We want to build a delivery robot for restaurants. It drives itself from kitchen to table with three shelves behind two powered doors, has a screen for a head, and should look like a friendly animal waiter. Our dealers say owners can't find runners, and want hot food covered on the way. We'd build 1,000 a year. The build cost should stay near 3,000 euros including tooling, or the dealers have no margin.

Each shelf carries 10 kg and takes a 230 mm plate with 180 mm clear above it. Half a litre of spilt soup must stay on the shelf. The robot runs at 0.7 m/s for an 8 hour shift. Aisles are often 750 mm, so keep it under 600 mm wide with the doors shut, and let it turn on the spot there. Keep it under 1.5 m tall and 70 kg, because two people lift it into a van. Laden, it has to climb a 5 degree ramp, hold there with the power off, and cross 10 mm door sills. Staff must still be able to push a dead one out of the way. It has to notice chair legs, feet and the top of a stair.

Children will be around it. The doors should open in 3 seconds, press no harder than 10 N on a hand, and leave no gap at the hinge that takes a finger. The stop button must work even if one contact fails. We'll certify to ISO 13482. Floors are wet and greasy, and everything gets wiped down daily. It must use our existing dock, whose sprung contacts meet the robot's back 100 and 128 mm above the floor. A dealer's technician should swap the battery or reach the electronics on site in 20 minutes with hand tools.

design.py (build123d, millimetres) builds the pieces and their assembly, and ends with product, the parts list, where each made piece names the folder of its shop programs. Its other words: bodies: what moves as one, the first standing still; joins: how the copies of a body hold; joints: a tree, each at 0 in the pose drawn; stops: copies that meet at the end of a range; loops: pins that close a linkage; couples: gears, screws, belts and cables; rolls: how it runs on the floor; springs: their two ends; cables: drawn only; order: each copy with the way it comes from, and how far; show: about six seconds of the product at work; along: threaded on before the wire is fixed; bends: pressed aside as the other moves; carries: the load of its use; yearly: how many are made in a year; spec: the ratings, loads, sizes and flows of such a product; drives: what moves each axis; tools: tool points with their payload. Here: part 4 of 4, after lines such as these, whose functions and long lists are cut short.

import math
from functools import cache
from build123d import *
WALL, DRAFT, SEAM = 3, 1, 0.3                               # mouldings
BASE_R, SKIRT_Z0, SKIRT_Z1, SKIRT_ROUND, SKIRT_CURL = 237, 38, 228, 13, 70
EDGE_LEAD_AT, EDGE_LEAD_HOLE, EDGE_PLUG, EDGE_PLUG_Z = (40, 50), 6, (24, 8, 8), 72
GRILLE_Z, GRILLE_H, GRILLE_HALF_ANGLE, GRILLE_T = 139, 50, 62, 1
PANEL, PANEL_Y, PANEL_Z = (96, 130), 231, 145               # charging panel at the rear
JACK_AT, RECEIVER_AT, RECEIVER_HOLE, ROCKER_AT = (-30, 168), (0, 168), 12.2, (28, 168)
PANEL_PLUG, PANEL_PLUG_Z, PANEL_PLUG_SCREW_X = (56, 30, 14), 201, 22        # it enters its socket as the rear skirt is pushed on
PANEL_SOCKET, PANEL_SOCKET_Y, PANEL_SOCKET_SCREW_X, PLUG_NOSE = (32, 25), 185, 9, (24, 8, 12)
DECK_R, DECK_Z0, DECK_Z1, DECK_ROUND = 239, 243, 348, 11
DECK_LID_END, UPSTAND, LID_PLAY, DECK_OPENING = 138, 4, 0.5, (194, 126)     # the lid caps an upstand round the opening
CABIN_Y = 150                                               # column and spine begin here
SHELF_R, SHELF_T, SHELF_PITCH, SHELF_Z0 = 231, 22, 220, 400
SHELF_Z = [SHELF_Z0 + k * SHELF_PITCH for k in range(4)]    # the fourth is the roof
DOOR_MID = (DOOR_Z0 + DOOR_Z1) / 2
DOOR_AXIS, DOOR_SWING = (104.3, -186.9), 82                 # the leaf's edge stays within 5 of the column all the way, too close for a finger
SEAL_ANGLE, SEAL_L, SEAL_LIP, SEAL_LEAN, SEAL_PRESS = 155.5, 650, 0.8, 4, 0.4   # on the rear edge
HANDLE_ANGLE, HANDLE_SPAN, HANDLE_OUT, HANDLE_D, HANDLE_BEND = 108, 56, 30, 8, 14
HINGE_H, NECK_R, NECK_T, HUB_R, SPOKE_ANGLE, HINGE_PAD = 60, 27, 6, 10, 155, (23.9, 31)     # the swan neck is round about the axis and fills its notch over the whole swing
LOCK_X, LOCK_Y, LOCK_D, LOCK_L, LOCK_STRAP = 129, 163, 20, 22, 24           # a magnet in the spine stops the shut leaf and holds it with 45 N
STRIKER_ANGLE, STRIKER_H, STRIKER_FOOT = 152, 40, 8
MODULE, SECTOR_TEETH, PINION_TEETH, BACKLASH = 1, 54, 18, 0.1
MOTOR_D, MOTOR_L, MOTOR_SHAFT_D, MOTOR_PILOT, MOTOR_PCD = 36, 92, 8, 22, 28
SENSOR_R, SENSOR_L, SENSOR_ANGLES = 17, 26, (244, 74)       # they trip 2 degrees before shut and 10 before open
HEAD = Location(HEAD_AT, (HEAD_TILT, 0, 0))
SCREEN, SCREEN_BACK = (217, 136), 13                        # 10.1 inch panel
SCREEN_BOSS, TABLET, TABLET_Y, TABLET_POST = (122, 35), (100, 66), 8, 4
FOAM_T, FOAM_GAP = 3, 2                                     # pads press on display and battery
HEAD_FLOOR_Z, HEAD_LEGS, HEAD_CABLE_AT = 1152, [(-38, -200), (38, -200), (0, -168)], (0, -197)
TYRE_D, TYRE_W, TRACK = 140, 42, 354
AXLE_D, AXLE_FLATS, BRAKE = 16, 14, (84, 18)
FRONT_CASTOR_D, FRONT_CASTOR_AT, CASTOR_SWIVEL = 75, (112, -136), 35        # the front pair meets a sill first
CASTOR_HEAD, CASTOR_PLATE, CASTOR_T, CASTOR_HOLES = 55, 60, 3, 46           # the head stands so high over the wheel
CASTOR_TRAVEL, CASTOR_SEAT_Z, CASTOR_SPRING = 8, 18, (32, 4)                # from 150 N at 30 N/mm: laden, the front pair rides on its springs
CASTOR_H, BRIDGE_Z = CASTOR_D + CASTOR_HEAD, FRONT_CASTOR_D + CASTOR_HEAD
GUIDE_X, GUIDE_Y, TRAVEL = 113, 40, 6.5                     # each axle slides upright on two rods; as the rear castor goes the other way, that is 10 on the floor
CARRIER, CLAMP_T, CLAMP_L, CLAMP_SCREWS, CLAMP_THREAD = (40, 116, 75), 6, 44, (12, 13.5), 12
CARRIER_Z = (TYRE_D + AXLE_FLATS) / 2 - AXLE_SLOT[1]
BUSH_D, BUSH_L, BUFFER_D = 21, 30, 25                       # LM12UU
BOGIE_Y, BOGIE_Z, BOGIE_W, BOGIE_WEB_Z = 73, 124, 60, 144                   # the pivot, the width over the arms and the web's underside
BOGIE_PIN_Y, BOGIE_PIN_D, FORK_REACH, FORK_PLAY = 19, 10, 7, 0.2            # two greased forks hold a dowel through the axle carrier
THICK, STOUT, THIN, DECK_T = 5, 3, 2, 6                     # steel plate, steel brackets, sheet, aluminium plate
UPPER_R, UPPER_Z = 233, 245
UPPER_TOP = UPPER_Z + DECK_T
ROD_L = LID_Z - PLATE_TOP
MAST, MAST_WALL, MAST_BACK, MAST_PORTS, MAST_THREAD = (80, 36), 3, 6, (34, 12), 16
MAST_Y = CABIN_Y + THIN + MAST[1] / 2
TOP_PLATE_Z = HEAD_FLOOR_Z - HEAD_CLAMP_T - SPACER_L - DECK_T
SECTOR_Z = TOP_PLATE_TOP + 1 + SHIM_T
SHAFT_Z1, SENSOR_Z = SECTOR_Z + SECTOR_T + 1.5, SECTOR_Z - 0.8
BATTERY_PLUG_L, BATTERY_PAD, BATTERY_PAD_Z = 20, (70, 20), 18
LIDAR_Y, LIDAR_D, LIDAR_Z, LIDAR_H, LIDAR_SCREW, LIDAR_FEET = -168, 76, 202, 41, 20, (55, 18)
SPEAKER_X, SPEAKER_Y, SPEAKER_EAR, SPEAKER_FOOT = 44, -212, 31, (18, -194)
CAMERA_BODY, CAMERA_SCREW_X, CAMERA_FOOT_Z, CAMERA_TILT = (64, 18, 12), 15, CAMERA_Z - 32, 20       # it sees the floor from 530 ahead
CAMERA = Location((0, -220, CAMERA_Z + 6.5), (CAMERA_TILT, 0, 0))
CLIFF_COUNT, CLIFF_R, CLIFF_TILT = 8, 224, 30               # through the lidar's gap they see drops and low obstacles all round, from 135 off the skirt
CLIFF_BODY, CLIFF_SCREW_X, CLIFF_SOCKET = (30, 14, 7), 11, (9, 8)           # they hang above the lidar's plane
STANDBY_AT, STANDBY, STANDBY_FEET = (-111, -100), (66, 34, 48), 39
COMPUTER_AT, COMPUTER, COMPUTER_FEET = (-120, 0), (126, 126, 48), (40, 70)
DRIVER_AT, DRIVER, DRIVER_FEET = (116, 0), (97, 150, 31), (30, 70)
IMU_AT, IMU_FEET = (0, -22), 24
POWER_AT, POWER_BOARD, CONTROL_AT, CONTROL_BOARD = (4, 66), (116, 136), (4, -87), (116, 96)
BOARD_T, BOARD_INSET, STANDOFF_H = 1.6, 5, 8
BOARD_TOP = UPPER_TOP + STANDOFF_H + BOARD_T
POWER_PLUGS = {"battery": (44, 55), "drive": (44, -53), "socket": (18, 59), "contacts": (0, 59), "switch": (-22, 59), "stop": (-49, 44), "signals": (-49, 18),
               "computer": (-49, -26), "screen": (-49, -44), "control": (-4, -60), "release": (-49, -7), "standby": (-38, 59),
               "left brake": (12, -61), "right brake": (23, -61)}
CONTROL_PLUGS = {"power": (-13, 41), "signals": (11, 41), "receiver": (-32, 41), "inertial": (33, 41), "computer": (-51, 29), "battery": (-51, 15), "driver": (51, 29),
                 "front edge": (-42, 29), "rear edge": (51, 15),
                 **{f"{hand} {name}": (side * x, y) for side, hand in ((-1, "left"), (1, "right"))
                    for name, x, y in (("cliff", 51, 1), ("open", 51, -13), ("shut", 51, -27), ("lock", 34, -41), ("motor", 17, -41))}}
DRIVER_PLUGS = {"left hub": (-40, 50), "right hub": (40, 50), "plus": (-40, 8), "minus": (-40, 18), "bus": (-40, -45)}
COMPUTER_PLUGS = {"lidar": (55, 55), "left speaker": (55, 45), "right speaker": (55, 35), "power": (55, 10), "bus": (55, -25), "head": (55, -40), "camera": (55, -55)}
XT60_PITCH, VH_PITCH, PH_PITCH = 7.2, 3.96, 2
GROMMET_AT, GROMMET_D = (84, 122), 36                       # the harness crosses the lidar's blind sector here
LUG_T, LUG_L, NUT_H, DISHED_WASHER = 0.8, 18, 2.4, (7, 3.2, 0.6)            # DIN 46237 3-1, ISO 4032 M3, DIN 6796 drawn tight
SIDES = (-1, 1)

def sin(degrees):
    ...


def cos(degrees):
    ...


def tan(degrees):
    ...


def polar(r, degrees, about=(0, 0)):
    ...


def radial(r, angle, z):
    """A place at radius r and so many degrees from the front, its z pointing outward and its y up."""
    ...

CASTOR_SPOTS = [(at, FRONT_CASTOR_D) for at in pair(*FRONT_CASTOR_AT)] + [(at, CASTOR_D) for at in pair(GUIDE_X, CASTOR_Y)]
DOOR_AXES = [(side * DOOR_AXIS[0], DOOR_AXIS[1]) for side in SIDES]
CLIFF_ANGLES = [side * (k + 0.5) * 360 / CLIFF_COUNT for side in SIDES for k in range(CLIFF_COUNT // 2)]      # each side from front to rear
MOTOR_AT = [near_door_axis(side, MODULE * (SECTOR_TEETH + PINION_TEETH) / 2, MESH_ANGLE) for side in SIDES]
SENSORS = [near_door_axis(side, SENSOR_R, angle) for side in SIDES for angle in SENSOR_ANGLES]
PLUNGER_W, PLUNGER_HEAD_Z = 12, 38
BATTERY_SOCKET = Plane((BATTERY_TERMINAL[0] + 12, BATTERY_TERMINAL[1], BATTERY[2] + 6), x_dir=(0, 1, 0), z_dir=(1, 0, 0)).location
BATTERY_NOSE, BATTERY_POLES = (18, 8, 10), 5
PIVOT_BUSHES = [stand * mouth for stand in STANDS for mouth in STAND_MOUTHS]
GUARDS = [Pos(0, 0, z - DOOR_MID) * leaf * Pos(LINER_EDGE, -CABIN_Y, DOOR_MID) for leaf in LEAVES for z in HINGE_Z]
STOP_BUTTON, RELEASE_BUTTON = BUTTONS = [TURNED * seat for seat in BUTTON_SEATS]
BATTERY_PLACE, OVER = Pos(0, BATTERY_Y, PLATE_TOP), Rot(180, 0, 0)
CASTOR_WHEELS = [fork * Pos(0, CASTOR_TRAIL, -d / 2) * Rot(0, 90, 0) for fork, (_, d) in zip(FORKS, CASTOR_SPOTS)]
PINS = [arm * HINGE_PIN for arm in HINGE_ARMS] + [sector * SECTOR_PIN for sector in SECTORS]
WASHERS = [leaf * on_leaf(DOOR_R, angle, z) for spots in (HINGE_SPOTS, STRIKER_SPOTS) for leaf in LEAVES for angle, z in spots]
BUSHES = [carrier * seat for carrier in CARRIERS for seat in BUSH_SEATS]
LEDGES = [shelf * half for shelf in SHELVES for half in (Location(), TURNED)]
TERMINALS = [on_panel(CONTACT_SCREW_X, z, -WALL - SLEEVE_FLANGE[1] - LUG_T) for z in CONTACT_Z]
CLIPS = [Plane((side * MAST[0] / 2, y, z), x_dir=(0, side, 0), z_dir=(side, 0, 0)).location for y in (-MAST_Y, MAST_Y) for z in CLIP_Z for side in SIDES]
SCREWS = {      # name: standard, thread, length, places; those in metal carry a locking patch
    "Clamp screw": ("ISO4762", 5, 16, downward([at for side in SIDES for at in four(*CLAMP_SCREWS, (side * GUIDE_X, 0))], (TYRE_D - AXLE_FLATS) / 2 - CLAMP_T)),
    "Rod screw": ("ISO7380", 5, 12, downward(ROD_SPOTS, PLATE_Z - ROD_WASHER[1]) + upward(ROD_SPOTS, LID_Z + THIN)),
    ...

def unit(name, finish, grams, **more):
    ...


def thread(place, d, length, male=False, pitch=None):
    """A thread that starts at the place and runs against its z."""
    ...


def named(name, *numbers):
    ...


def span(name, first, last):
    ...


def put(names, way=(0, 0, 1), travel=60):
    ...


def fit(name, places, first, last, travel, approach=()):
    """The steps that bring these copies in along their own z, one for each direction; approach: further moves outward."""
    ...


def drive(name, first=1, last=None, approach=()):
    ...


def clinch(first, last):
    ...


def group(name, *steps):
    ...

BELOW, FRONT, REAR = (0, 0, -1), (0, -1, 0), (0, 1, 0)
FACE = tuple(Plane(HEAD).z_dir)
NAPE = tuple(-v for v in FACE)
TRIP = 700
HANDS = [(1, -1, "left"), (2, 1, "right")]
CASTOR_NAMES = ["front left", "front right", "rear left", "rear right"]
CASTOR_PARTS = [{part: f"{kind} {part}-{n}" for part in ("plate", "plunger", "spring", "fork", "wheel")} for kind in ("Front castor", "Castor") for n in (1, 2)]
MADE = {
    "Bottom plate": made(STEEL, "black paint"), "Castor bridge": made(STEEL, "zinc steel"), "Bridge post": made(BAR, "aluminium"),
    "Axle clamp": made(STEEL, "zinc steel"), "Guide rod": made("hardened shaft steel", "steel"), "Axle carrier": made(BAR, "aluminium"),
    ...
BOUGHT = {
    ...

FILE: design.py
    "Touch display": unit("10.1 inch touch display 1280x800 4 W", "#f2a51e plastic", 380),
    "Screen computer": unit("Android display computer 12 V 6 W", "green plastic", 80),
    "Stop button": unit("emergency stop button 22 mm twist release 2 NC 24 V 3 A", "red plastic", 50, threads=[thread(Location(), 22, 14, True, 1)]),
    "Stop button nut": unit("panel nut M22x1", "black plastic", 3, threads=[thread(Pos(0, 0, 5), 22, 5, pitch=1)]),
    "Dock receiver": unit("infrared dock receiver M12 5 V", "black plastic", 8, threads=[thread(Location(), 12, 14, True, 1)]),
    "Receiver nut": unit("panel nut M12x1", "black plastic", 2, threads=[thread(Pos(0, 0, 4), 12, 4, pitch=1)]),
    "Lid grommet": unit("rubber grommet 36 x 2", "black rubber", 2, material="rubber"), "Plate grommet": unit("rubber grommet 36 x 6", "black rubber", 3, material="rubber"),
    "Neck grommet": unit("rubber grommet 24 x 6", "black rubber", 1, material="rubber"),
    "Standoff": unit("hexagon standoff M3x8 male-female", "brass", 2, threads=[thread(Location(), 3, 5.5, True), thread(Pos(0, 0, STANDOFF_H), 3, 6.5)]),
    "Charging socket": {"bought": "JACK 5.5x2.1"}, "Socket nut": {"bought": "ISO4035 M8x1"}, "Power switch": {"bought": "SWITCH rocker"},
    "Contact nut": {"bought": "ISO4032 M3"}, "Ring terminal": unit("crimp ring terminal M3 1 mm2", "red plastic", 0.6),
    "Contact washer": unit("conical spring washer DIN 6796 3.2x7x0.6", "stainless steel", 0.15),
    "Clinch nut": {"bought": "CLINCH M4"}, "Screen standoff": {"bought": "STANDOFF M3x6"},
    "Cable clip": unit("self-adhesive flat cable clip 27 mm, opens", "grey plastic", 2),
    **{name: {"bought": f"{standard} {'' if standard == 'TAPPING' else 'M'}{d}x{length}"} for name, (standard, d, length, _) in SCREWS.items()},
}
for name in ("Door screw", "Striker screw", "Handle screw", "Skirt screw", "Deck screw", "Contact screw"):
    BOUGHT[name]["finish"] = "stainless steel"


def drive_steps(n, hand):
    """The carrier slides down its rods; the wheel comes from below, through the bottom plate."""
    carrier = group(f"{hand} carrier", put(f"Axle carrier-{n}"), *fit("Ball bushing", BUSHES, 4 * n - 3, 4 * n, BUSH_L + 5), put(f"Bogie pin-{n}", (1, 0, 0)))
    return [carrier, put(f"@{hand} carrier", travel=ROD_L), put([f"Hub stator-{n}", f"Hub rotor-{n}", f"Tyre-{n}"], BELOW, 120),
            put(f"Axle clamp-{n}", BELOW), *drive("Clamp screw", 4 * n - 3, 4 * n)]


def castor_steps(k):
    """It comes from below, through the bottom plate."""
    return [put(list(CASTOR_PARTS[k - 1].values()), BELOW, BRIDGE_Z), *drive("Castor screw", 4 * k - 3, 4 * k)]


def bridge_steps(n):
    """The bridge is laid on its three posts."""
    bridge = group(f"bridge {n}", put(f"Castor bridge-{n}"), put(f"Post-{n}"), *drive("Bridge screw", 12 + n, 12 + n))
    return [bridge, put(f"@bridge {n}", travel=130), *castor_steps(n)]


def bogie_steps(n, side):
    """Stand and lever are joined on the bench, and slid forward over the carrier's pin."""
    bogie = group(f"bogie {n}", put(f"Bogie stand-{n}"), *fit("Pivot bush", PIVOT_BUSHES, 2 * n - 1, 2 * n, 15), put(f"Bogie lever-{n}"),
                  put(f"Pivot screw-{n}", (side, 0, 0), 80), put(f"Pivot nut-{n}", (-side, 0, 0), 15))
    return [bogie, {"put": [f"@bogie {n}"], "path": [[0, 20, 0], [0, 0, ROD_L]]}, *drive("Stand screw", 2 * n - 1, 2 * n), *castor_steps(2 + n)]


def pins(first, last):
    return fit("Spring pin", PINS, first, last, 2 * HUB_R)


def shaft_steps(n):
    arms = [put(f"Hinge arm-{3 * n - 2}", BELOW, 300), put(f"Hinge arm-{3 * n - 1}", travel=460), put(f"Hinge arm-{3 * n}", travel=220)]
    return [put(f"Door shaft-{n}"), *arms, *pins(3 * n - 2, 3 * n), put(f"Shaft collar-{n}", travel=40), *drive("Collar screw", n, n), put(f"Distance ring-{n}", travel=30)]


def door_steps(n, side):
    outward = lambda angle: Vector(side * sin(angle), -cos(angle), 0)
    return [put(f"Door-{n}"), put(f"Handle-{n}", outward(HANDLE_ANGLE)), *drive("Handle screw", 2 * n - 1, 2 * n), put(f"Door seal-{n}", outward(SEAL_ANGLE), 30),
            put(f"Striker-{n}", -outward(STRIKER_ANGLE), 30), *fit("Door washer", WASHERS, 17 + 2 * n, 18 + 2 * n, 5), *drive("Striker screw", 2 * n - 1, 2 * n)]


def liner_steps(n, way):
    """The liner is screwed to its mast at once, under the four shelf brackets; way points into the cabin."""
    guards = [put(span("Hinge guard", 1, len(GUARDS)), REAR, 15)] if n == 1 else []
    steps = [group(f"liner {n}", put(f"Liner-{n}"), *clinch(8 * n + 1, 8 * n + 8), *guards), {"put": [f"@liner {n}"], "path": [[0, 60 * way, 0], [0, 0, 800]]}]
    for k in range(n, len(LEDGES) + 1, 2):
        steps += [group(f"bracket {k}", put(f"Shelf bracket-{k}"), *clinch(23 + 2 * k, 24 + 2 * k)), put(f"@bracket {k}", (0, way, 0)), *drive("Shelf screw", 2 * k - 1, 2 * k)]
    return steps


def shelf_steps(k):
    """In through a door's opening, and down."""
    lowered = lambda name: {"put": [f"{name}-{k}"], "path": [[0, 0, 30], [2 * SHELF_R, 0, 0]]}
    return [lowered("Shelf pan"), *drive("Pan screw", 4 * k - 3, 4 * k), lowered("Shelf tray"), lowered("Shelf pad")]


def bearing(n):
    return put([f"Bearing outer ring-{n}", f"Bearing inner ring-{n}"], travel=20)


ORDER = [
    put("Bottom plate-1"), put(span("Guide rod", 1, 4), travel=10), put(span("Rod washer", 1, 4), BELOW, 10), *drive("Rod screw", 1, 4),
    put(span("Bridge post", 1, 6)), *drive("Bridge screw", 1, 6), put(named("Rear post", 1, 2)), *drive("Stand screw", 5, 6),
    put("Battery strap-1"), *drive("Strap screw"),
    group("battery stop", put("Battery stop-1"), put("Battery pad-1", REAR)), put("@battery stop"), *drive("Battery stop screw", 1, 2),
    put(span("Buffer", 1, 4), travel=ROD_L + 5), *[step for n, side, hand in HANDS for step in drive_steps(n, hand)],
    *[step for n, side, hand in HANDS for step in bogie_steps(n, side)], put(span("Bump stop", 1, 4), travel=80),
    *bridge_steps(1), *bridge_steps(2), *drive("Bridge screw", 7, 12),
    group("speakers", put("Speaker bracket-1"), put(named("Speaker", 1, 2), REAR), *drive("Speaker screw"), put("Edge plug-1", FRONT, 10)),
    put("@speakers", travel=180), *drive("Speaker bracket screw"),
    group("lidar", put("Lidar bracket-1"), *clinch(1, 4), put("Lidar-1"), *drive("Lidar screw")),
    group("base lid", put("Base lid-1"), *clinch(5, 8), put(named("Lid grommet", 1, 2), travel=10), put("@lidar", BELOW), *drive("Lid screw"),
          put("Panel socket-1", BELOW), *drive("Socket screw")),
    put("@base lid"), *drive("Rod screw", 5, 8), put(span("Spacer", 1, 4)),
    group("upper frame", put("Upper plate-1"), put(named("Plate grommet", 1, 2), travel=12), bearing(1), bearing(2),
          put("Navigation computer-1"), put("Servo driver-1"), *drive("Case screw"), put(named("Antenna", 1, 2), travel=10),
          put("Inertial unit-1"), *drive("Inertial unit screw"), put(span("Standoff", 1, 8), travel=10), put(["Power board-1", "Control board-1"]), *drive("Board screw"),
          put("Standby pack-1"), *drive("Standby pack screw"), put(span("Cliff sensor", 1, CLIFF_COUNT), BELOW, 12), *drive("Cliff sensor screw"),
          put(span("Deck post", 1, 4)), *drive("Deck post screw"), put(["Front mast-1", "Rear mast-1"]), *drive("Mast screw")),
    put("@upper frame"), *drive("Post screw"), put("Deck cover-1", travel=900), *fit("Cable clip", CLIPS, 1, 8, 20),
    *[step for n, side, hand in HANDS for step in (group(f"{hand} door shaft", *shaft_steps(n)), {"put": [f"@{hand} door shaft"], "path": [[0, 0, 10], [0, -8, 0], [0, 0, 890]]})],
    # The top plate's open seats drop over the shafts with room to spare; its bearings are pressed in afterwards
    group("door drives", put("Top plate-1"), put("Neck grommet-1", travel=12), *[put([f"Door motor-{n}", f"Door motor shaft-{n}"], BELOW) for n in (1, 2)], *drive("Motor screw"),
          put(span("Door switch", 1, 4), BELOW, 12), put(named("Pinion", 1, 2), travel=25), *drive("Pinion screw"), *drive("Door stop screw")),
    put("@door drives", travel=130), *drive("Top plate screw"), bearing(3), bearing(4), put(named("Shim", 1, 2), travel=25), put(named("Door sector", 1, 2), travel=25), *pins(7, 8),
    *liner_steps(1, 1), *liner_steps(2, -1), put("Neck plate-1", REAR), *drive("Liner screw"),
    group("camera", put("Camera bracket-1"), put("Depth camera-1"), *drive("Camera screw")), put("@camera", FRONT), *drive("Camera bracket screw"),
    group("locks", put("Lock bracket-1"), put("Lock magnet-1", (-1, 0, 0)), put("Lock magnet-2", (1, 0, 0)), *drive("Lock screw")), put("@locks", REAR), *drive("Lock bracket screw"),
    put(span("Spacer", 5, 7)), put("Head clamp-1"), put("Head shell-1"), put("Head clamp-2", FACE, 80), *drive("Neck screw"),
    group("screen bracket", put("Screen bracket-1"), put(span("Screen standoff", 1, 4), FACE, 10), put("Display pad-1", FACE)),
    group("face", put("Head bezel-1"), put(named("Ear", 1, 2)), *drive("Ear screw"), put("Touch display-1", NAPE), put("@screen bracket", NAPE), *drive("Screen screw"),
          put("Screen computer-1", NAPE), *drive("Screen computer screw"), put("Face glass-1", FACE)),
    put("@face", FACE), *drive("Head screw", approach=[[50 * v for v in NAPE]]),
    put("Column shell-1", FRONT, 120), *drive("Side screw", 1, 8),
    group("spine", put("Spine shell-1"), put(["Stop button-1", "Release button-1"], Plane(STOP_BUTTON).z_dir), put(named("Stop button nut", 1, 2), -Plane(STOP_BUTTON).z_dir)),
    put("@spine", REAR, 120), *drive("Side screw", 9, 16),
    put(["Left lapel-1", "Right lapel-1"], FRONT), put("Shirt front-1", FRONT), put("Camera window-1", FRONT), put("Bow tie-1", FRONT),
    {"put": ["Deck lid-1"], "path": [[0, 0, UPSTAND + 1], [2 * DECK_R, 0, 0]]}, *drive("Deck screw"),
    *[step for k in (1, 2, 3, 4) for step in shelf_steps(k)],
    *[step for n, side, hand in HANDS for step in (group(f"{hand} door", *door_steps(n, side)), put(f"@{hand} door", (side, 0, 0), 160))],
    *fit("Door washer", WASHERS, 1, 18, 5), *drive("Door screw"),
    put("Battery-1", REAR, 320), put("Battery stop-2", REAR), *drive("Battery stop screw", 3, 4), put("Battery plug-1", (1, 0, 0), 12),
    put("Front skirt-1", FRONT, 260), put("Grille-1", FRONT, 140), put("Safety edge-1", FRONT, 260),
    group("rear skirt", put("Rear skirt-1"), put("Safety edge-2", REAR, 260), put(span("Contact sleeve", 1, 4), FRONT, 12), put(named("Charging contact", 1, 2), REAR), *drive("Contact screw"),
          put(named("Ring terminal", 1, 2), FRONT, 12), put(span("Contact washer", 1, 4), FRONT, 12), put(span("Contact nut", 1, 4), FRONT, 12),
          put(["Charging socket-1", "Dock receiver-1", "Power switch-1"], REAR, 30), put(["Socket nut-1", "Receiver nut-1"], FRONT, 20),
          put("Panel plug-1", FRONT), *drive("Plug screw")),
    put("@rear skirt", REAR, 260), *drive("Skirt screw"),
]

BODIES, JOINTS, STOPS, COUPLES, LOOPS, SPRINGS, DRIVES = {"frame": ["Bottom plate-1"]}, [], [], [], [], [], []
JOINS = [
    ["Touch display-1", "Face glass-1", "glue"], ["Safety edge-1", "Front skirt-1", "glue"], ["Safety edge-2", "Rear skirt-1", "glue"], ["Edge plug-1", "Speaker bracket-1", "glue"],
    *[[guard, "Liner-1", "glue"] for guard in span("Hinge guard", 1, len(GUARDS))],
    ["Grille-1", "Front skirt-1", "glue"], ["Face glass-1", "Head bezel-1", "glue"], ["Bow tie-1", "Shirt front-1", "glue"],
    *[[trim, "Column shell-1", "glue"] for trim in ("Shirt front-1", "Camera window-1", "Left lapel-1", "Right lapel-1")],
    *[[f"Shelf tray-{k}", f"Shelf pan-{k}", "rests"] for k in (1, 2, 3, 4)], *[[f"Shelf pad-{k}", f"Shelf tray-{k}", "rests"] for k in (1, 2, 3, 4)],
    ["Power switch-1", "Rear skirt-1", "snap"], ["Neck grommet-1", "Top plate-1", "snap"], ["Display pad-1", "Screen bracket-1", "glue"],
    ["Battery pad-1", "Battery stop-1", "glue"], *[[f"Cable clip-{n}", "Front mast-1" if n <= 4 else "Rear mast-1", "glue"] for n in range(1, 9)],
    ["Battery plug-1", "Battery-1", "press"], *[[nut, f"Shelf bracket-{k}", "press"] for k in range(1, 9) for nut in span("Clinch nut", 23 + 2 * k, 24 + 2 * k)],
    *[[standoff, "Screen bracket-1", "press"] for standoff in span("Screen standoff", 1, 4)],
    *[[nut, sheet, "press"] for sheet, first, last in (("Lidar bracket-1", 1, 4), ("Base lid-1", 5, 8), ("Liner-1", 9, 16), ("Liner-2", 17, 24)) for nut in span("Clinch nut", first, last)],
]
for n, side, hand in HANDS:
    carrier, bogie, wheel, door, pinion = (f"{hand} {link}" for link in ("carrier", "bogie", "wheel", "door", "pinion"))
    bushes, rods, arms = span("Ball bushing", 4 * n - 3, 4 * n), (2 * n - 1, 2 * n), range(3 * n - 2, 3 * n + 1)
    BODIES[carrier] = [f"Axle carrier-{n}", f"Axle clamp-{n}", f"Hub stator-{n}", f"Bogie pin-{n}", *bushes, *span("Clamp screw", 4 * n - 3, 4 * n)]
    BODIES[bogie] = [f"Bogie lever-{n}", f"Pivot screw-{n}", f"Pivot nut-{n}", f"Castor plate-{n}", *span("Castor screw", 4 * n + 5, 4 * n + 8)]
    BODIES[wheel] = [f"Hub rotor-{n}", f"Tyre-{n}"]
    BODIES[door] = [f"Door-{n}", f"Handle-{n}", f"Door seal-{n}", f"Door shaft-{n}", f"Shaft collar-{n}", f"Collar screw-{n}", f"Door sector-{n}", f"Striker-{n}",
                    f"Shim-{n}", f"Distance ring-{n}", *named("Bearing inner ring", n, n + 2), *named("Hinge arm", *arms), *named("Spring pin", *arms, 6 + n),
                    *span("Door screw", 9 * n - 8, 9 * n), *span("Door washer", 9 * n - 8, 9 * n), *span("Door washer", 17 + 2 * n, 18 + 2 * n),
                    *span("Handle screw", 2 * n - 1, 2 * n), *span("Striker screw", 2 * n - 1, 2 * n)]
    BODIES[pinion] = [f"Door motor shaft-{n}", f"Pinion-{n}", f"Pinion screw-{n}"]
    JOINTS += [
        {"name": f"{hand} suspension", "type": "slide", "on": "frame", "moves": carrier, "at": [side * GUIDE_X, 0, CARRIER_Z + CARRIER[2] / 2], "axis": [0, 0, 1],
         "range": [-TRAVEL, TRAVEL]},      # down into a dip, up over a sill
        {"name": bogie, "type": "hinge", "on": "frame", "moves": bogie, "at": [side * GUIDE_X, BOGIE_Y, BOGIE_Z], "axis": [1, 0, 0]},
        {"name": wheel, "type": "hinge", "on": carrier, "moves": wheel, "at": [side * TRACK / 2, 0, TYRE_D / 2], "axis": [1, 0, 0]},
        {"name": door, "type": "hinge", "on": "frame", "moves": door, "at": [*DOOR_AXES[n - 1], DOOR_MID], "axis": [0, 0, -side], "range": [0, DOOR_SWING]},
        {"name": pinion, "type": "hinge", "on": "frame", "moves": pinion, "at": [*MOTOR_AT[n - 1], SECTOR_Z], "axis": [0, 0, -side]}]
    STOPS += [{"joint": f"{hand} suspension", "at": way * TRAVEL, "between": [f"Axle carrier-{n}", f"{stop}-{2 * n}"]} for way, stop in zip(SIDES, ("Buffer", "Bump stop"))]
    STOPS += [{"joint": door, "at": 0, "between": [f"Striker-{n}", f"Lock magnet-{n}"]}, {"joint": door, "at": DOOR_SWING, "between": [f"Door sector-{n}", f"Door stop screw-{n}"]}]
    COUPLES.append({"follows": pinion, "drive": door, "ratio": -SECTOR_TEETH / PINION_TEETH, "between": [f"Pinion-{n}", f"Door sector-{n}"]})
    LOOPS.append({"between": [bogie, carrier], "type": "slot", "at": [side * GUIDE_X, BOGIE_PIN_Y, BOGIE_Z], "axis": [1, 0, 0], "along": [0, 1, 0]})
    DRIVES += [{"joint": wheel, "by": [f"Hub stator-{n}", f"Hub rotor-{n}"], "rated": 5, "peak": 9, "speed": 573, "brake": True},      # 0.7 m/s
               {"joint": door, "by": [f"Door motor-{n}", f"Door motor shaft-{n}"], "rated": 2, "peak": 2.2, "speed": 40, "brake": False}]      # set by the current limit: 6 N at the closing edge
    JOINS += [*[[bush, f"Axle carrier-{n}", "glue"] for bush in bushes],
              *[[f"{stop}-{k}", f"Guide rod-{k}", "press"] for stop in ("Buffer", "Bump stop") for k in rods], [f"Bogie pin-{n}", f"Axle carrier-{n}", "press"],
              *[[bush, f"Bogie stand-{n}", "press"] for bush in span("Pivot bush", 2 * n - 1, 2 * n)],
              *[[f"Spring pin-{k}", other, "press"] for k, hub in [*[(k, f"Hinge arm-{k}") for k in arms], (6 + n, f"Door sector-{n}")] for other in (hub, f"Door shaft-{n}")],
              [f"Lid grommet-{n}", "Base lid-1", "snap"], [f"Plate grommet-{n}", "Upper plate-1", "snap"],
              [f"Bearing outer ring-{n}", "Upper plate-1", "press"], [f"Bearing outer ring-{n + 2}", "Top plate-1", "press"],
              [f"Door seal-{n}", f"Door-{n}", "glue"]]
for name, parts, mount, (at, d), wheel in zip(CASTOR_NAMES, CASTOR_PARTS, ("frame", "frame", "left bogie", "right bogie"), CASTOR_SPOTS, CASTOR_WHEELS):
    plunger, fork = f"{name} plunger", f"{name} fork"
    BODIES[plunger], BODIES[fork], BODIES[f"{name} castor"] = [parts["plunger"]], [parts["fork"]], [parts["wheel"]]
    JOINTS += [{"name": f"{name} travel", "type": "slide", "on": mount, "moves": plunger, "at": [*at, d + PLUNGER_HEAD_Z], "axis": [0, 0, 1], "range": [0, CASTOR_TRAVEL]},
               {"name": f"{name} swivel", "type": "hinge", "on": plunger, "moves": fork, "at": [*at, d + CASTOR_SEAT_Z - 8], "axis": [0, 0, 1]},
               {"name": f"{name} castor", "type": "hinge", "on": fork, "moves": f"{name} castor", "at": list(wheel.position), "axis": [round(v, 4) for v in Plane(wheel).z_dir]}]
    STOPS += [{"joint": f"{name} travel", "at": end, "between": [parts["plunger"], parts["plate"]]} for end in (0, CASTOR_TRAVEL)]
    SPRINGS.append({"copy": parts["spring"], "from": [mount, [*at, d + CASTOR_HEAD - CASTOR_T]], "to": [plunger, [*at, d + CASTOR_SEAT_Z]]})


def cable(d, colour, *corners, carried_by=None):
    """Straight runs, and bends of over three diameters. carried_by: the body that moves its first end and bend."""
    corners = [Vector(corner) for corner in corners]
    runs = [(b - a).normalized() for a, b in zip(corners, corners[1:])]
    points = [(corners[0], runs[0])]
    for corner, before, after in zip(corners[1:], runs, runs[1:]):
        reach = 3.3 * d * tan(before.get_angle(after) / 2)
        points += [(corner - before * reach, before), (corner + after * reach, after)] if reach > 1 else [(corner, after)]
    points.append((corners[-1], runs[-1]))
    if carried_by:
        del points[3:5]         # the second bend is a free loop
    bodies = [carried_by or "frame"] * 3 + ["frame"] * len(points)
    return {"d": d, "finish": f"{colour} rubber", "through": [[body, [round(v, 2) for v in at], [round(v, 3) for v in way]] for body, (at, way) in zip(bodies, points)]}


def plugs(about, spots, top):
    """Gives a cable's last corner, at height over, and its end in the plug under it."""
    return lambda name, over, shift=0: [(about[0] + spots[name][0] + shift, about[1] + spots[name][1], z) for z in (over, top)]


power, control = plugs(POWER_AT, POWER_PLUGS, BOARD_TOP), plugs(CONTROL_AT, CONTROL_PLUGS, BOARD_TOP)
driver, computer = plugs(DRIVER_AT, DRIVER_PLUGS, UPPER_TOP + DRIVER[2]), plugs(COMPUTER_AT, COMPUTER_PLUGS, UPPER_TOP + COMPUTER[2])


def riser(side, lane, low, high):
    """Up through both grommets of one side, in one of eight lanes or (None) in their middle."""
    x, y = GROMMET_AT if lane is None else polar(11, 45 * lane, GROMMET_AT)
    return (side * x, y, low), (side * x, y, high)


def trunk(side, lane, high, low, end=-1):
    """Down one side of the front mast (end 1: the rear one), through its clips; lane: how far from the mast's middle towards the cabin."""
    x, y = side * (MAST[0] / 2 + 4), end * (MAST_Y - lane)
    return (x, y, high), (x, y, low), (x, end * (CABIN_Y - 8), low)


def from_battery(pole, lane, high):
    """From the battery's plug; it is long enough to lay the plug aside."""
    x, y, z = (BATTERY_PLACE * BATTERY_SOCKET * Pos(BATTERY_POLES * pole, 0, -BATTERY_NOSE[2])).position
    return (x, y, z), (x + BATTERY_NOSE[2] + BATTERY_PLUG_L + 24 + 8 * pole, y, z), *riser(1, lane, z, high)


def from_socket(pin, side, lane, high, row=1):
    """From the back of the panel's socket, over the battery and up."""
    x, y, z = 5.5 * pin, PANEL_SOCKET_Y - PANEL_SOCKET[1] / 2, PANEL_PLUG_Z + 3 * row
    return (x, y, z), (x, y - 32 + 8 * abs(pin), z), *riser(side, lane, z, high)


def to_plug(x, z, deep, pin_x):
    """From a unit on the rear panel up into the panel's plug."""
    y = PANEL_Y - WALL - PANEL_PLUG[1] + 2.5
    return (-x, PANEL_Y - deep, z), (-x, y, z), (pin_x, y, PANEL_PLUG_Z - PANEL_PLUG[2] / 2)


def from_contact(n):
    x, y, z = (TERMINALS[n] * Pos(-LUG_L, 0, LUG_T / 2)).position
    return (x, y, z), (18 - 4 * n, y, z), (18 - 4 * n, y, PANEL_PLUG_Z - PANEL_PLUG[2] / 2)


def edge_cables():
    """The front edge's lead lies in a loop, so that the skirt comes far enough off to reach its plug; the rear one's ends in the panel's plug."""
    x, z = EDGE_LEAD_AT
    skin, plug_y, inside = math.sqrt(BASE_R ** 2 - x ** 2), SPEAKER_Y - STOUT - EDGE_PLUG[2] / 2, PANEL_Y - WALL - PANEL_PLUG[1] / 2 + 3
    return [cable(3, "grey", (x, -skin, z), (x, -130, z), (x, -130, EDGE_PLUG_Z), (x, plug_y, EDGE_PLUG_Z), (EDGE_PLUG[0] / 2, plug_y, EDGE_PLUG_Z)),
            cable(3, "grey", (-EDGE_PLUG[0] / 2, plug_y, EDGE_PLUG_Z), (-x, plug_y, EDGE_PLUG_Z), (-x, -110, EDGE_PLUG_Z), (-x, -110, 208), (-x, 90, 208),
                  *riser(-1, 3, 208, 309), *control("front edge", 309)),
            cable(3, "grey", (-x, skin, z), (-x, inside, z), (-x, inside, PANEL_PLUG_Z), (-PANEL_PLUG[0] / 2, inside, PANEL_PLUG_Z)),
            cable(3, "grey", *from_socket(0, 1, 6, 310, row=-1), (66, 50, 310), *control("rear edge", 310))]


def cliff_cables(side, hand):
    """From the control board to a side's first sensor, and on along the plate's rim from each to the next."""
    angles, socket, over = [a for a in CLIFF_ANGLES if a * side > 0], UPPER_Z + CLIFF_SOCKET[1], UPPER_TOP + 16
    rim = lambda angle, z: radial(CLIFF_R, angle, z).position
    aside = side * 0.45                 # degrees from a socket's middle to each of its two plugs
    links = [cable(3, "grey", rim(a + aside, socket), *[rim(angle, over) for angle in (a + aside, (2 * a + b) / 3, (a + 2 * b) / 3, b - aside)], rim(b - aside, socket))
             for a, b in zip(angles, angles[1:])]
    return [cable(3, "grey", *control(f"{hand} cliff", 280)[::-1], rim(angles[0] - aside, 280), rim(angles[0] - aside, socket)), *links]


def from_button(button, side, low):
    """Down the spine."""
    ends = [(button * Pos(0, 0, -z)).position for z in (48, 90)]
    return *ends, (side * (MAST[0] / 2 + 4), ends[1].Y, 950), *trunk(side, -4, 900, low, 1)


def in_head(*points):
    return [(HEAD * Pos(point)).position for point in points]


def from_head(side, low):
    x, y, back = side * 2.6, HEAD_CABLE_AT[1] - 2, -SCREEN_BACK - THIN - 9
    return *in_head((x, TABLET_Y - 23, back), (x, -60, back)), (x, y, HEAD_FLOOR_Z + 14), (x, y, 1010), (side * 52, y, 960), (side * 52, 9 - MAST_Y, 920), *trunk(side, 9, 880, low)

def side_cables(n, side, hand):
    axle, motor, (shut, opened), tail = side * (GUIDE_X - CARRIER[0] / 2 + 12), MOTOR_AT[n - 1], SENSORS[2 * n - 2:2 * n], SENSOR_Z - SENSOR_L
    speaker, over = [(side * SPEAKER_X, SPEAKER_Y + y, GRILLE_Z) for y in (24, 46)], 178 + 6 * n
    brake_x, lock_x, past_arm = side * (TRACK / 2 - 30), side * (LOCK_X - LOCK_L + 6), side * (DOOR_AXIS[0] - NECK_R - NECK_T - 9)
    return [cable(6, "black", (axle, 0, TYRE_D / 2), (side * 72, 0, TYRE_D / 2), (side * 72, 0, 172), *riser(side, 7, 172, 340), *driver(f"{hand} hub", 340), carried_by=f"{hand} carrier"),
            cable(3, "black", (brake_x, 0, (TYRE_D + BRAKE[0]) / 2), (brake_x, 0, 160), (brake_x, GROMMET_AT[1], 160), *riser(side, None, 160, 333), *power(f"{hand} brake", 333),
                  carried_by=f"{hand} carrier"),
            cable(5, "grey", (*motor, TOP_PLATE_Z - MOTOR_L), (*motor, 1014), (past_arm, -MAST_Y, 996), (past_arm, -MAST_Y, 900), *trunk(side, 0, 850, 304), *control(f"{hand} motor", 304)),
            cable(3, "black", (*shut, tail), (*shut, 1060), (side * 68, -203, 1010), (side * 68, -203, 900), *trunk(side, -9, 840, 288), *control(f"{hand} shut", 288)),
            cable(3, "black", (*opened, tail), (*opened, 1030), (past_arm, -184, 1003), (past_arm, -184, 900), *trunk(side, -5, 840, 294), *control(f"{hand} open", 294)),
            cable(3, "black", (lock_x, LOCK_Y, DOOR_MID - LOCK_D / 2), (lock_x, LOCK_Y, DOOR_MID - 40), *trunk(side, 6, DOOR_MID - 80, 326, 1), *control(f"{hand} lock", 326)),
            cable(3, "grey", *speaker, (-74 - 6 * n, -140, over), (-74 - 6 * n, 80, over), *riser(-1, 4 + n, over, 320 + 6 * n), *computer(f"{hand} speaker", 320 + 6 * n)),
            *cliff_cables(side, hand)]


# Rails
#   VBAT    25.6 V, 15 A fuse: the battery, by its plug, 2.5 mm2 leads and an XT60 to the power board; socket and dock contacts charge it,
#           each through a 7.5 A fuse and a diode of its own, so that neither makes the other live
#   VSYS    25.6 V, 5 A fuse: VBAT through the power switch; feeds the converters, the door switches and both contacts of the stop button
#   VDRIVE  25.6 V, 12 A: VBAT through two 16 A relays in series, one on each contact of the stop button; XT60 to the servo driver.
#           The control board switches each coil too, and only if it has seen both relays drop at the last stop, and no cord is in the socket.
#           A small third relay, on the second stop contact, charges the driver through 22 ohm and a 0.3 A resettable fuse;
#           the second closes when the driver is full, and all drop if it isn't within half a second
#   VDOOR   25.6 V, 3 A fuse: VDRIVE, to the two bridges and the two lock outputs of the control board, and by a diode to the brakes
#   RESERVE 21 to 25 V, 2 A fuse: VBAT or the standby pack, each by a diode, to the release button alone; VSYS trickle-charges the pack
#   +12V    3 A: step-down converter on the power board, for the navigation computer and the screen computer
#   +5V     1 A, and +3V3: converters on the control board; lidar and camera take 5 V from the computer's USB
# Loads and inputs
#   hub motors and their encoders: servo driver, 2 x 15 A, one hybrid cable each through the hollow axle
#   brakes: 2 x 0.3 A, two cores each to the power board, where a transistor holds them off from VDOOR; their springs apply them at a stop,
#     a switch-off, a blown fuse or a flat battery. In all of these the release button, while it is held, feeds them from RESERVE, and the robot can be pushed
#   door motors and their encoders: a DRV8871 each on the control board, limited to 0.27 A, six cores up the front column
#   door locks: a transistor each on the control board lets them go for a second, two cores up the spine; without power they hold, and a hand pulls them off
#   four door switches, two safety edges, dock receiver, inertial unit: inputs of the control board; so are, by the signal lead from the power board,
#     both stop contacts, the node between the relays, and the volts on socket and dock contacts
#   a pressed safety edge, or a broken lead to it, opens its loop, and the control board drops the relays
#   CAN joins the control board to servo driver, computer, the battery's gauge and, with +5V, to the two chains of four cliff sensors
#   lidar, depth camera, speakers, and Ethernet to the head: navigation computer; touch display: flat cable to the screen computer
CABLES = [
    *[cable(4, colour, *from_battery(pole, 1 - pole, 290), *power("battery", 290, way * XT60_PITCH / 2)) for colour, pole, way in (("black", -1, -1), ("red", 0, 1))],
    cable(3, "grey", *from_battery(1, 0, 316), *control("battery", 316)),
    *[cable(4, colour, *power("drive", 304, pole * XT60_PITCH / 2)[::-1], *driver(name, 304)) for colour, pole, name in (("black", -1, "minus"), ("red", 1, "plus"))],
    *[run for n, (colour, pole) in enumerate((("black", -1), ("red", 1))) for run in (
        cable(3, colour, *from_contact(n)), cable(3, colour, *from_socket(n, 1, 5 - n, 310 - 5 * n), *power("contacts", 310 - 5 * n, pole * VH_PITCH / 2)))],
    cable(4, "black", *to_plug(*JACK_AT, 13, 22)), cable(4, "black", *from_socket(2, 1, 3, 297), *power("socket", 297)),
    cable(4, "black", *to_plug(*ROCKER_AT, 17, -22)), cable(4, "black", *from_socket(-2, -1, 1, 292), (-60, 142, 292), *power("switch", 292)),
    cable(3, "grey", *to_plug(*RECEIVER_AT, 18, 0)), cable(3, "grey", *from_socket(-1, -1, 2, 304), *control("receiver", 304)),
    cable(5, "red", *from_button(STOP_BUTTON, -1, 320), *power("stop", 320)),
    cable(4, "blue", *from_button(RELEASE_BUTTON, 1, 315), *power("release", 315)),
    *[cable(1.5, colour, *[(STANDBY_AT[0] + 27 + shift, STANDBY_AT[1] - 8, z) for z in (UPPER_TOP + STANDBY[2], 344)], *power("standby", 344, shift))
      for colour, shift in (("red", -PH_PITCH / 2), ("black", PH_PITCH / 2))],
    *edge_cables(),
    cable(5, "grey", *power("signals", 286)[::-1], *control("signals", 286)),
    cable(4, "black", *power("computer", 318)[::-1], *computer("power", 318)),
    cable(5, "black", *power("control", 296)[::-1], *control("power", 296)),
    cable(3, "grey", *control("driver", 300)[::-1], *driver("bus", 300)),
    cable(3, "grey", *control("computer", 314)[::-1], *computer("bus", 314)),
    cable(3, "grey", *[(IMU_AT[0] + 12, IMU_AT[1] + 10, z) for z in (UPPER_TOP + 14, 284)], *control("inertial", 284)),
    cable(3, "black", *[(0, LIDAR_Y + LIDAR_D / 2 + y, LIDAR_Z + 5) for y in (0, 18)], (-62, -70, 200), *riser(-1, 4, 200, 318), *computer("lidar", 318)),
    cable(3, "black", *[(CAMERA * Pos(-x, 3)).position for x in (CAMERA_BODY[0] / 2, 67)], (-67, 5 - MAST_Y, 600), *trunk(-1, 5, 540, 322), *computer("camera", 322)),
    cable(4, "black", *from_head(-1, 330), *power("screen", 330)),
    cable(4, "blue", *from_head(1, 338), *computer("head", 338)),
    cable(1, "white", *in_head((35, TABLET_Y, -25), (80, TABLET_Y, -25), (80, TABLET_Y, FOAM_GAP - SCREEN_BACK))),
    *[run for hand in HANDS for run in side_cables(*hand)],
]

product = {
    "name": "Restaurant delivery robot with three shelves and two powered doors",
    "yearly": 1000,
    "pieces": {**{name: {"folder": name.lower().replace(" ", "_"), **piece} for name, piece in MADE.items()}, **BOUGHT},
    "bodies": BODIES, "joins": JOINS, "joints": JOINTS, "stops": STOPS, "couples": COUPLES, "loops": LOOPS, "springs": SPRINGS, "drives": DRIVES,
    "rolls": {"along": [0, -1, 0], "wheels": [["left wheel", "Tyre-1"], ["right wheel", "Tyre-2"], ["rear left castor", "Castor wheel-1"], ["rear right castor", "Castor wheel-2"]]},
    "tools": [{"on": f"Shelf tray-{k}", "at": [0, 0, z], "payload_kg": 10} for k, z in enumerate(SHELF_Z[:3], 1)],
    "carries": [{"on": [f"Shelf tray-{k}"], "newtons": 100} for k in (1, 2, 3)],
    "bends": [[f"Door seal-{n}", "Spine shell-1"] for n in (1, 2)],
    "cables": CABLES,
    "order": ORDER,
    "show": [{"move": {"front left swivel": -CASTOR_SWIVEL, "front right swivel": CASTOR_SWIVEL}, "seconds": 0.4},
             {"move": {"roll": TRIP, **{f"{name} castor": math.degrees(2 * TRIP / FRONT_CASTOR_D) for name in CASTOR_NAMES[:2]}}, "seconds": 1.6},
             {"move": {"left door": DOOR_SWING, "right door": DOOR_SWING}, "seconds": 2.2},
             {"light": True, "seconds": 0.4},
             {"move": {"left door": 0, "right door": 0}, "seconds": 2.2}],
    "spec": {"grams": 58000, "size": [None, None, 1333], "volts": 25.6, "watts": 360, "run_hours": 8},
}
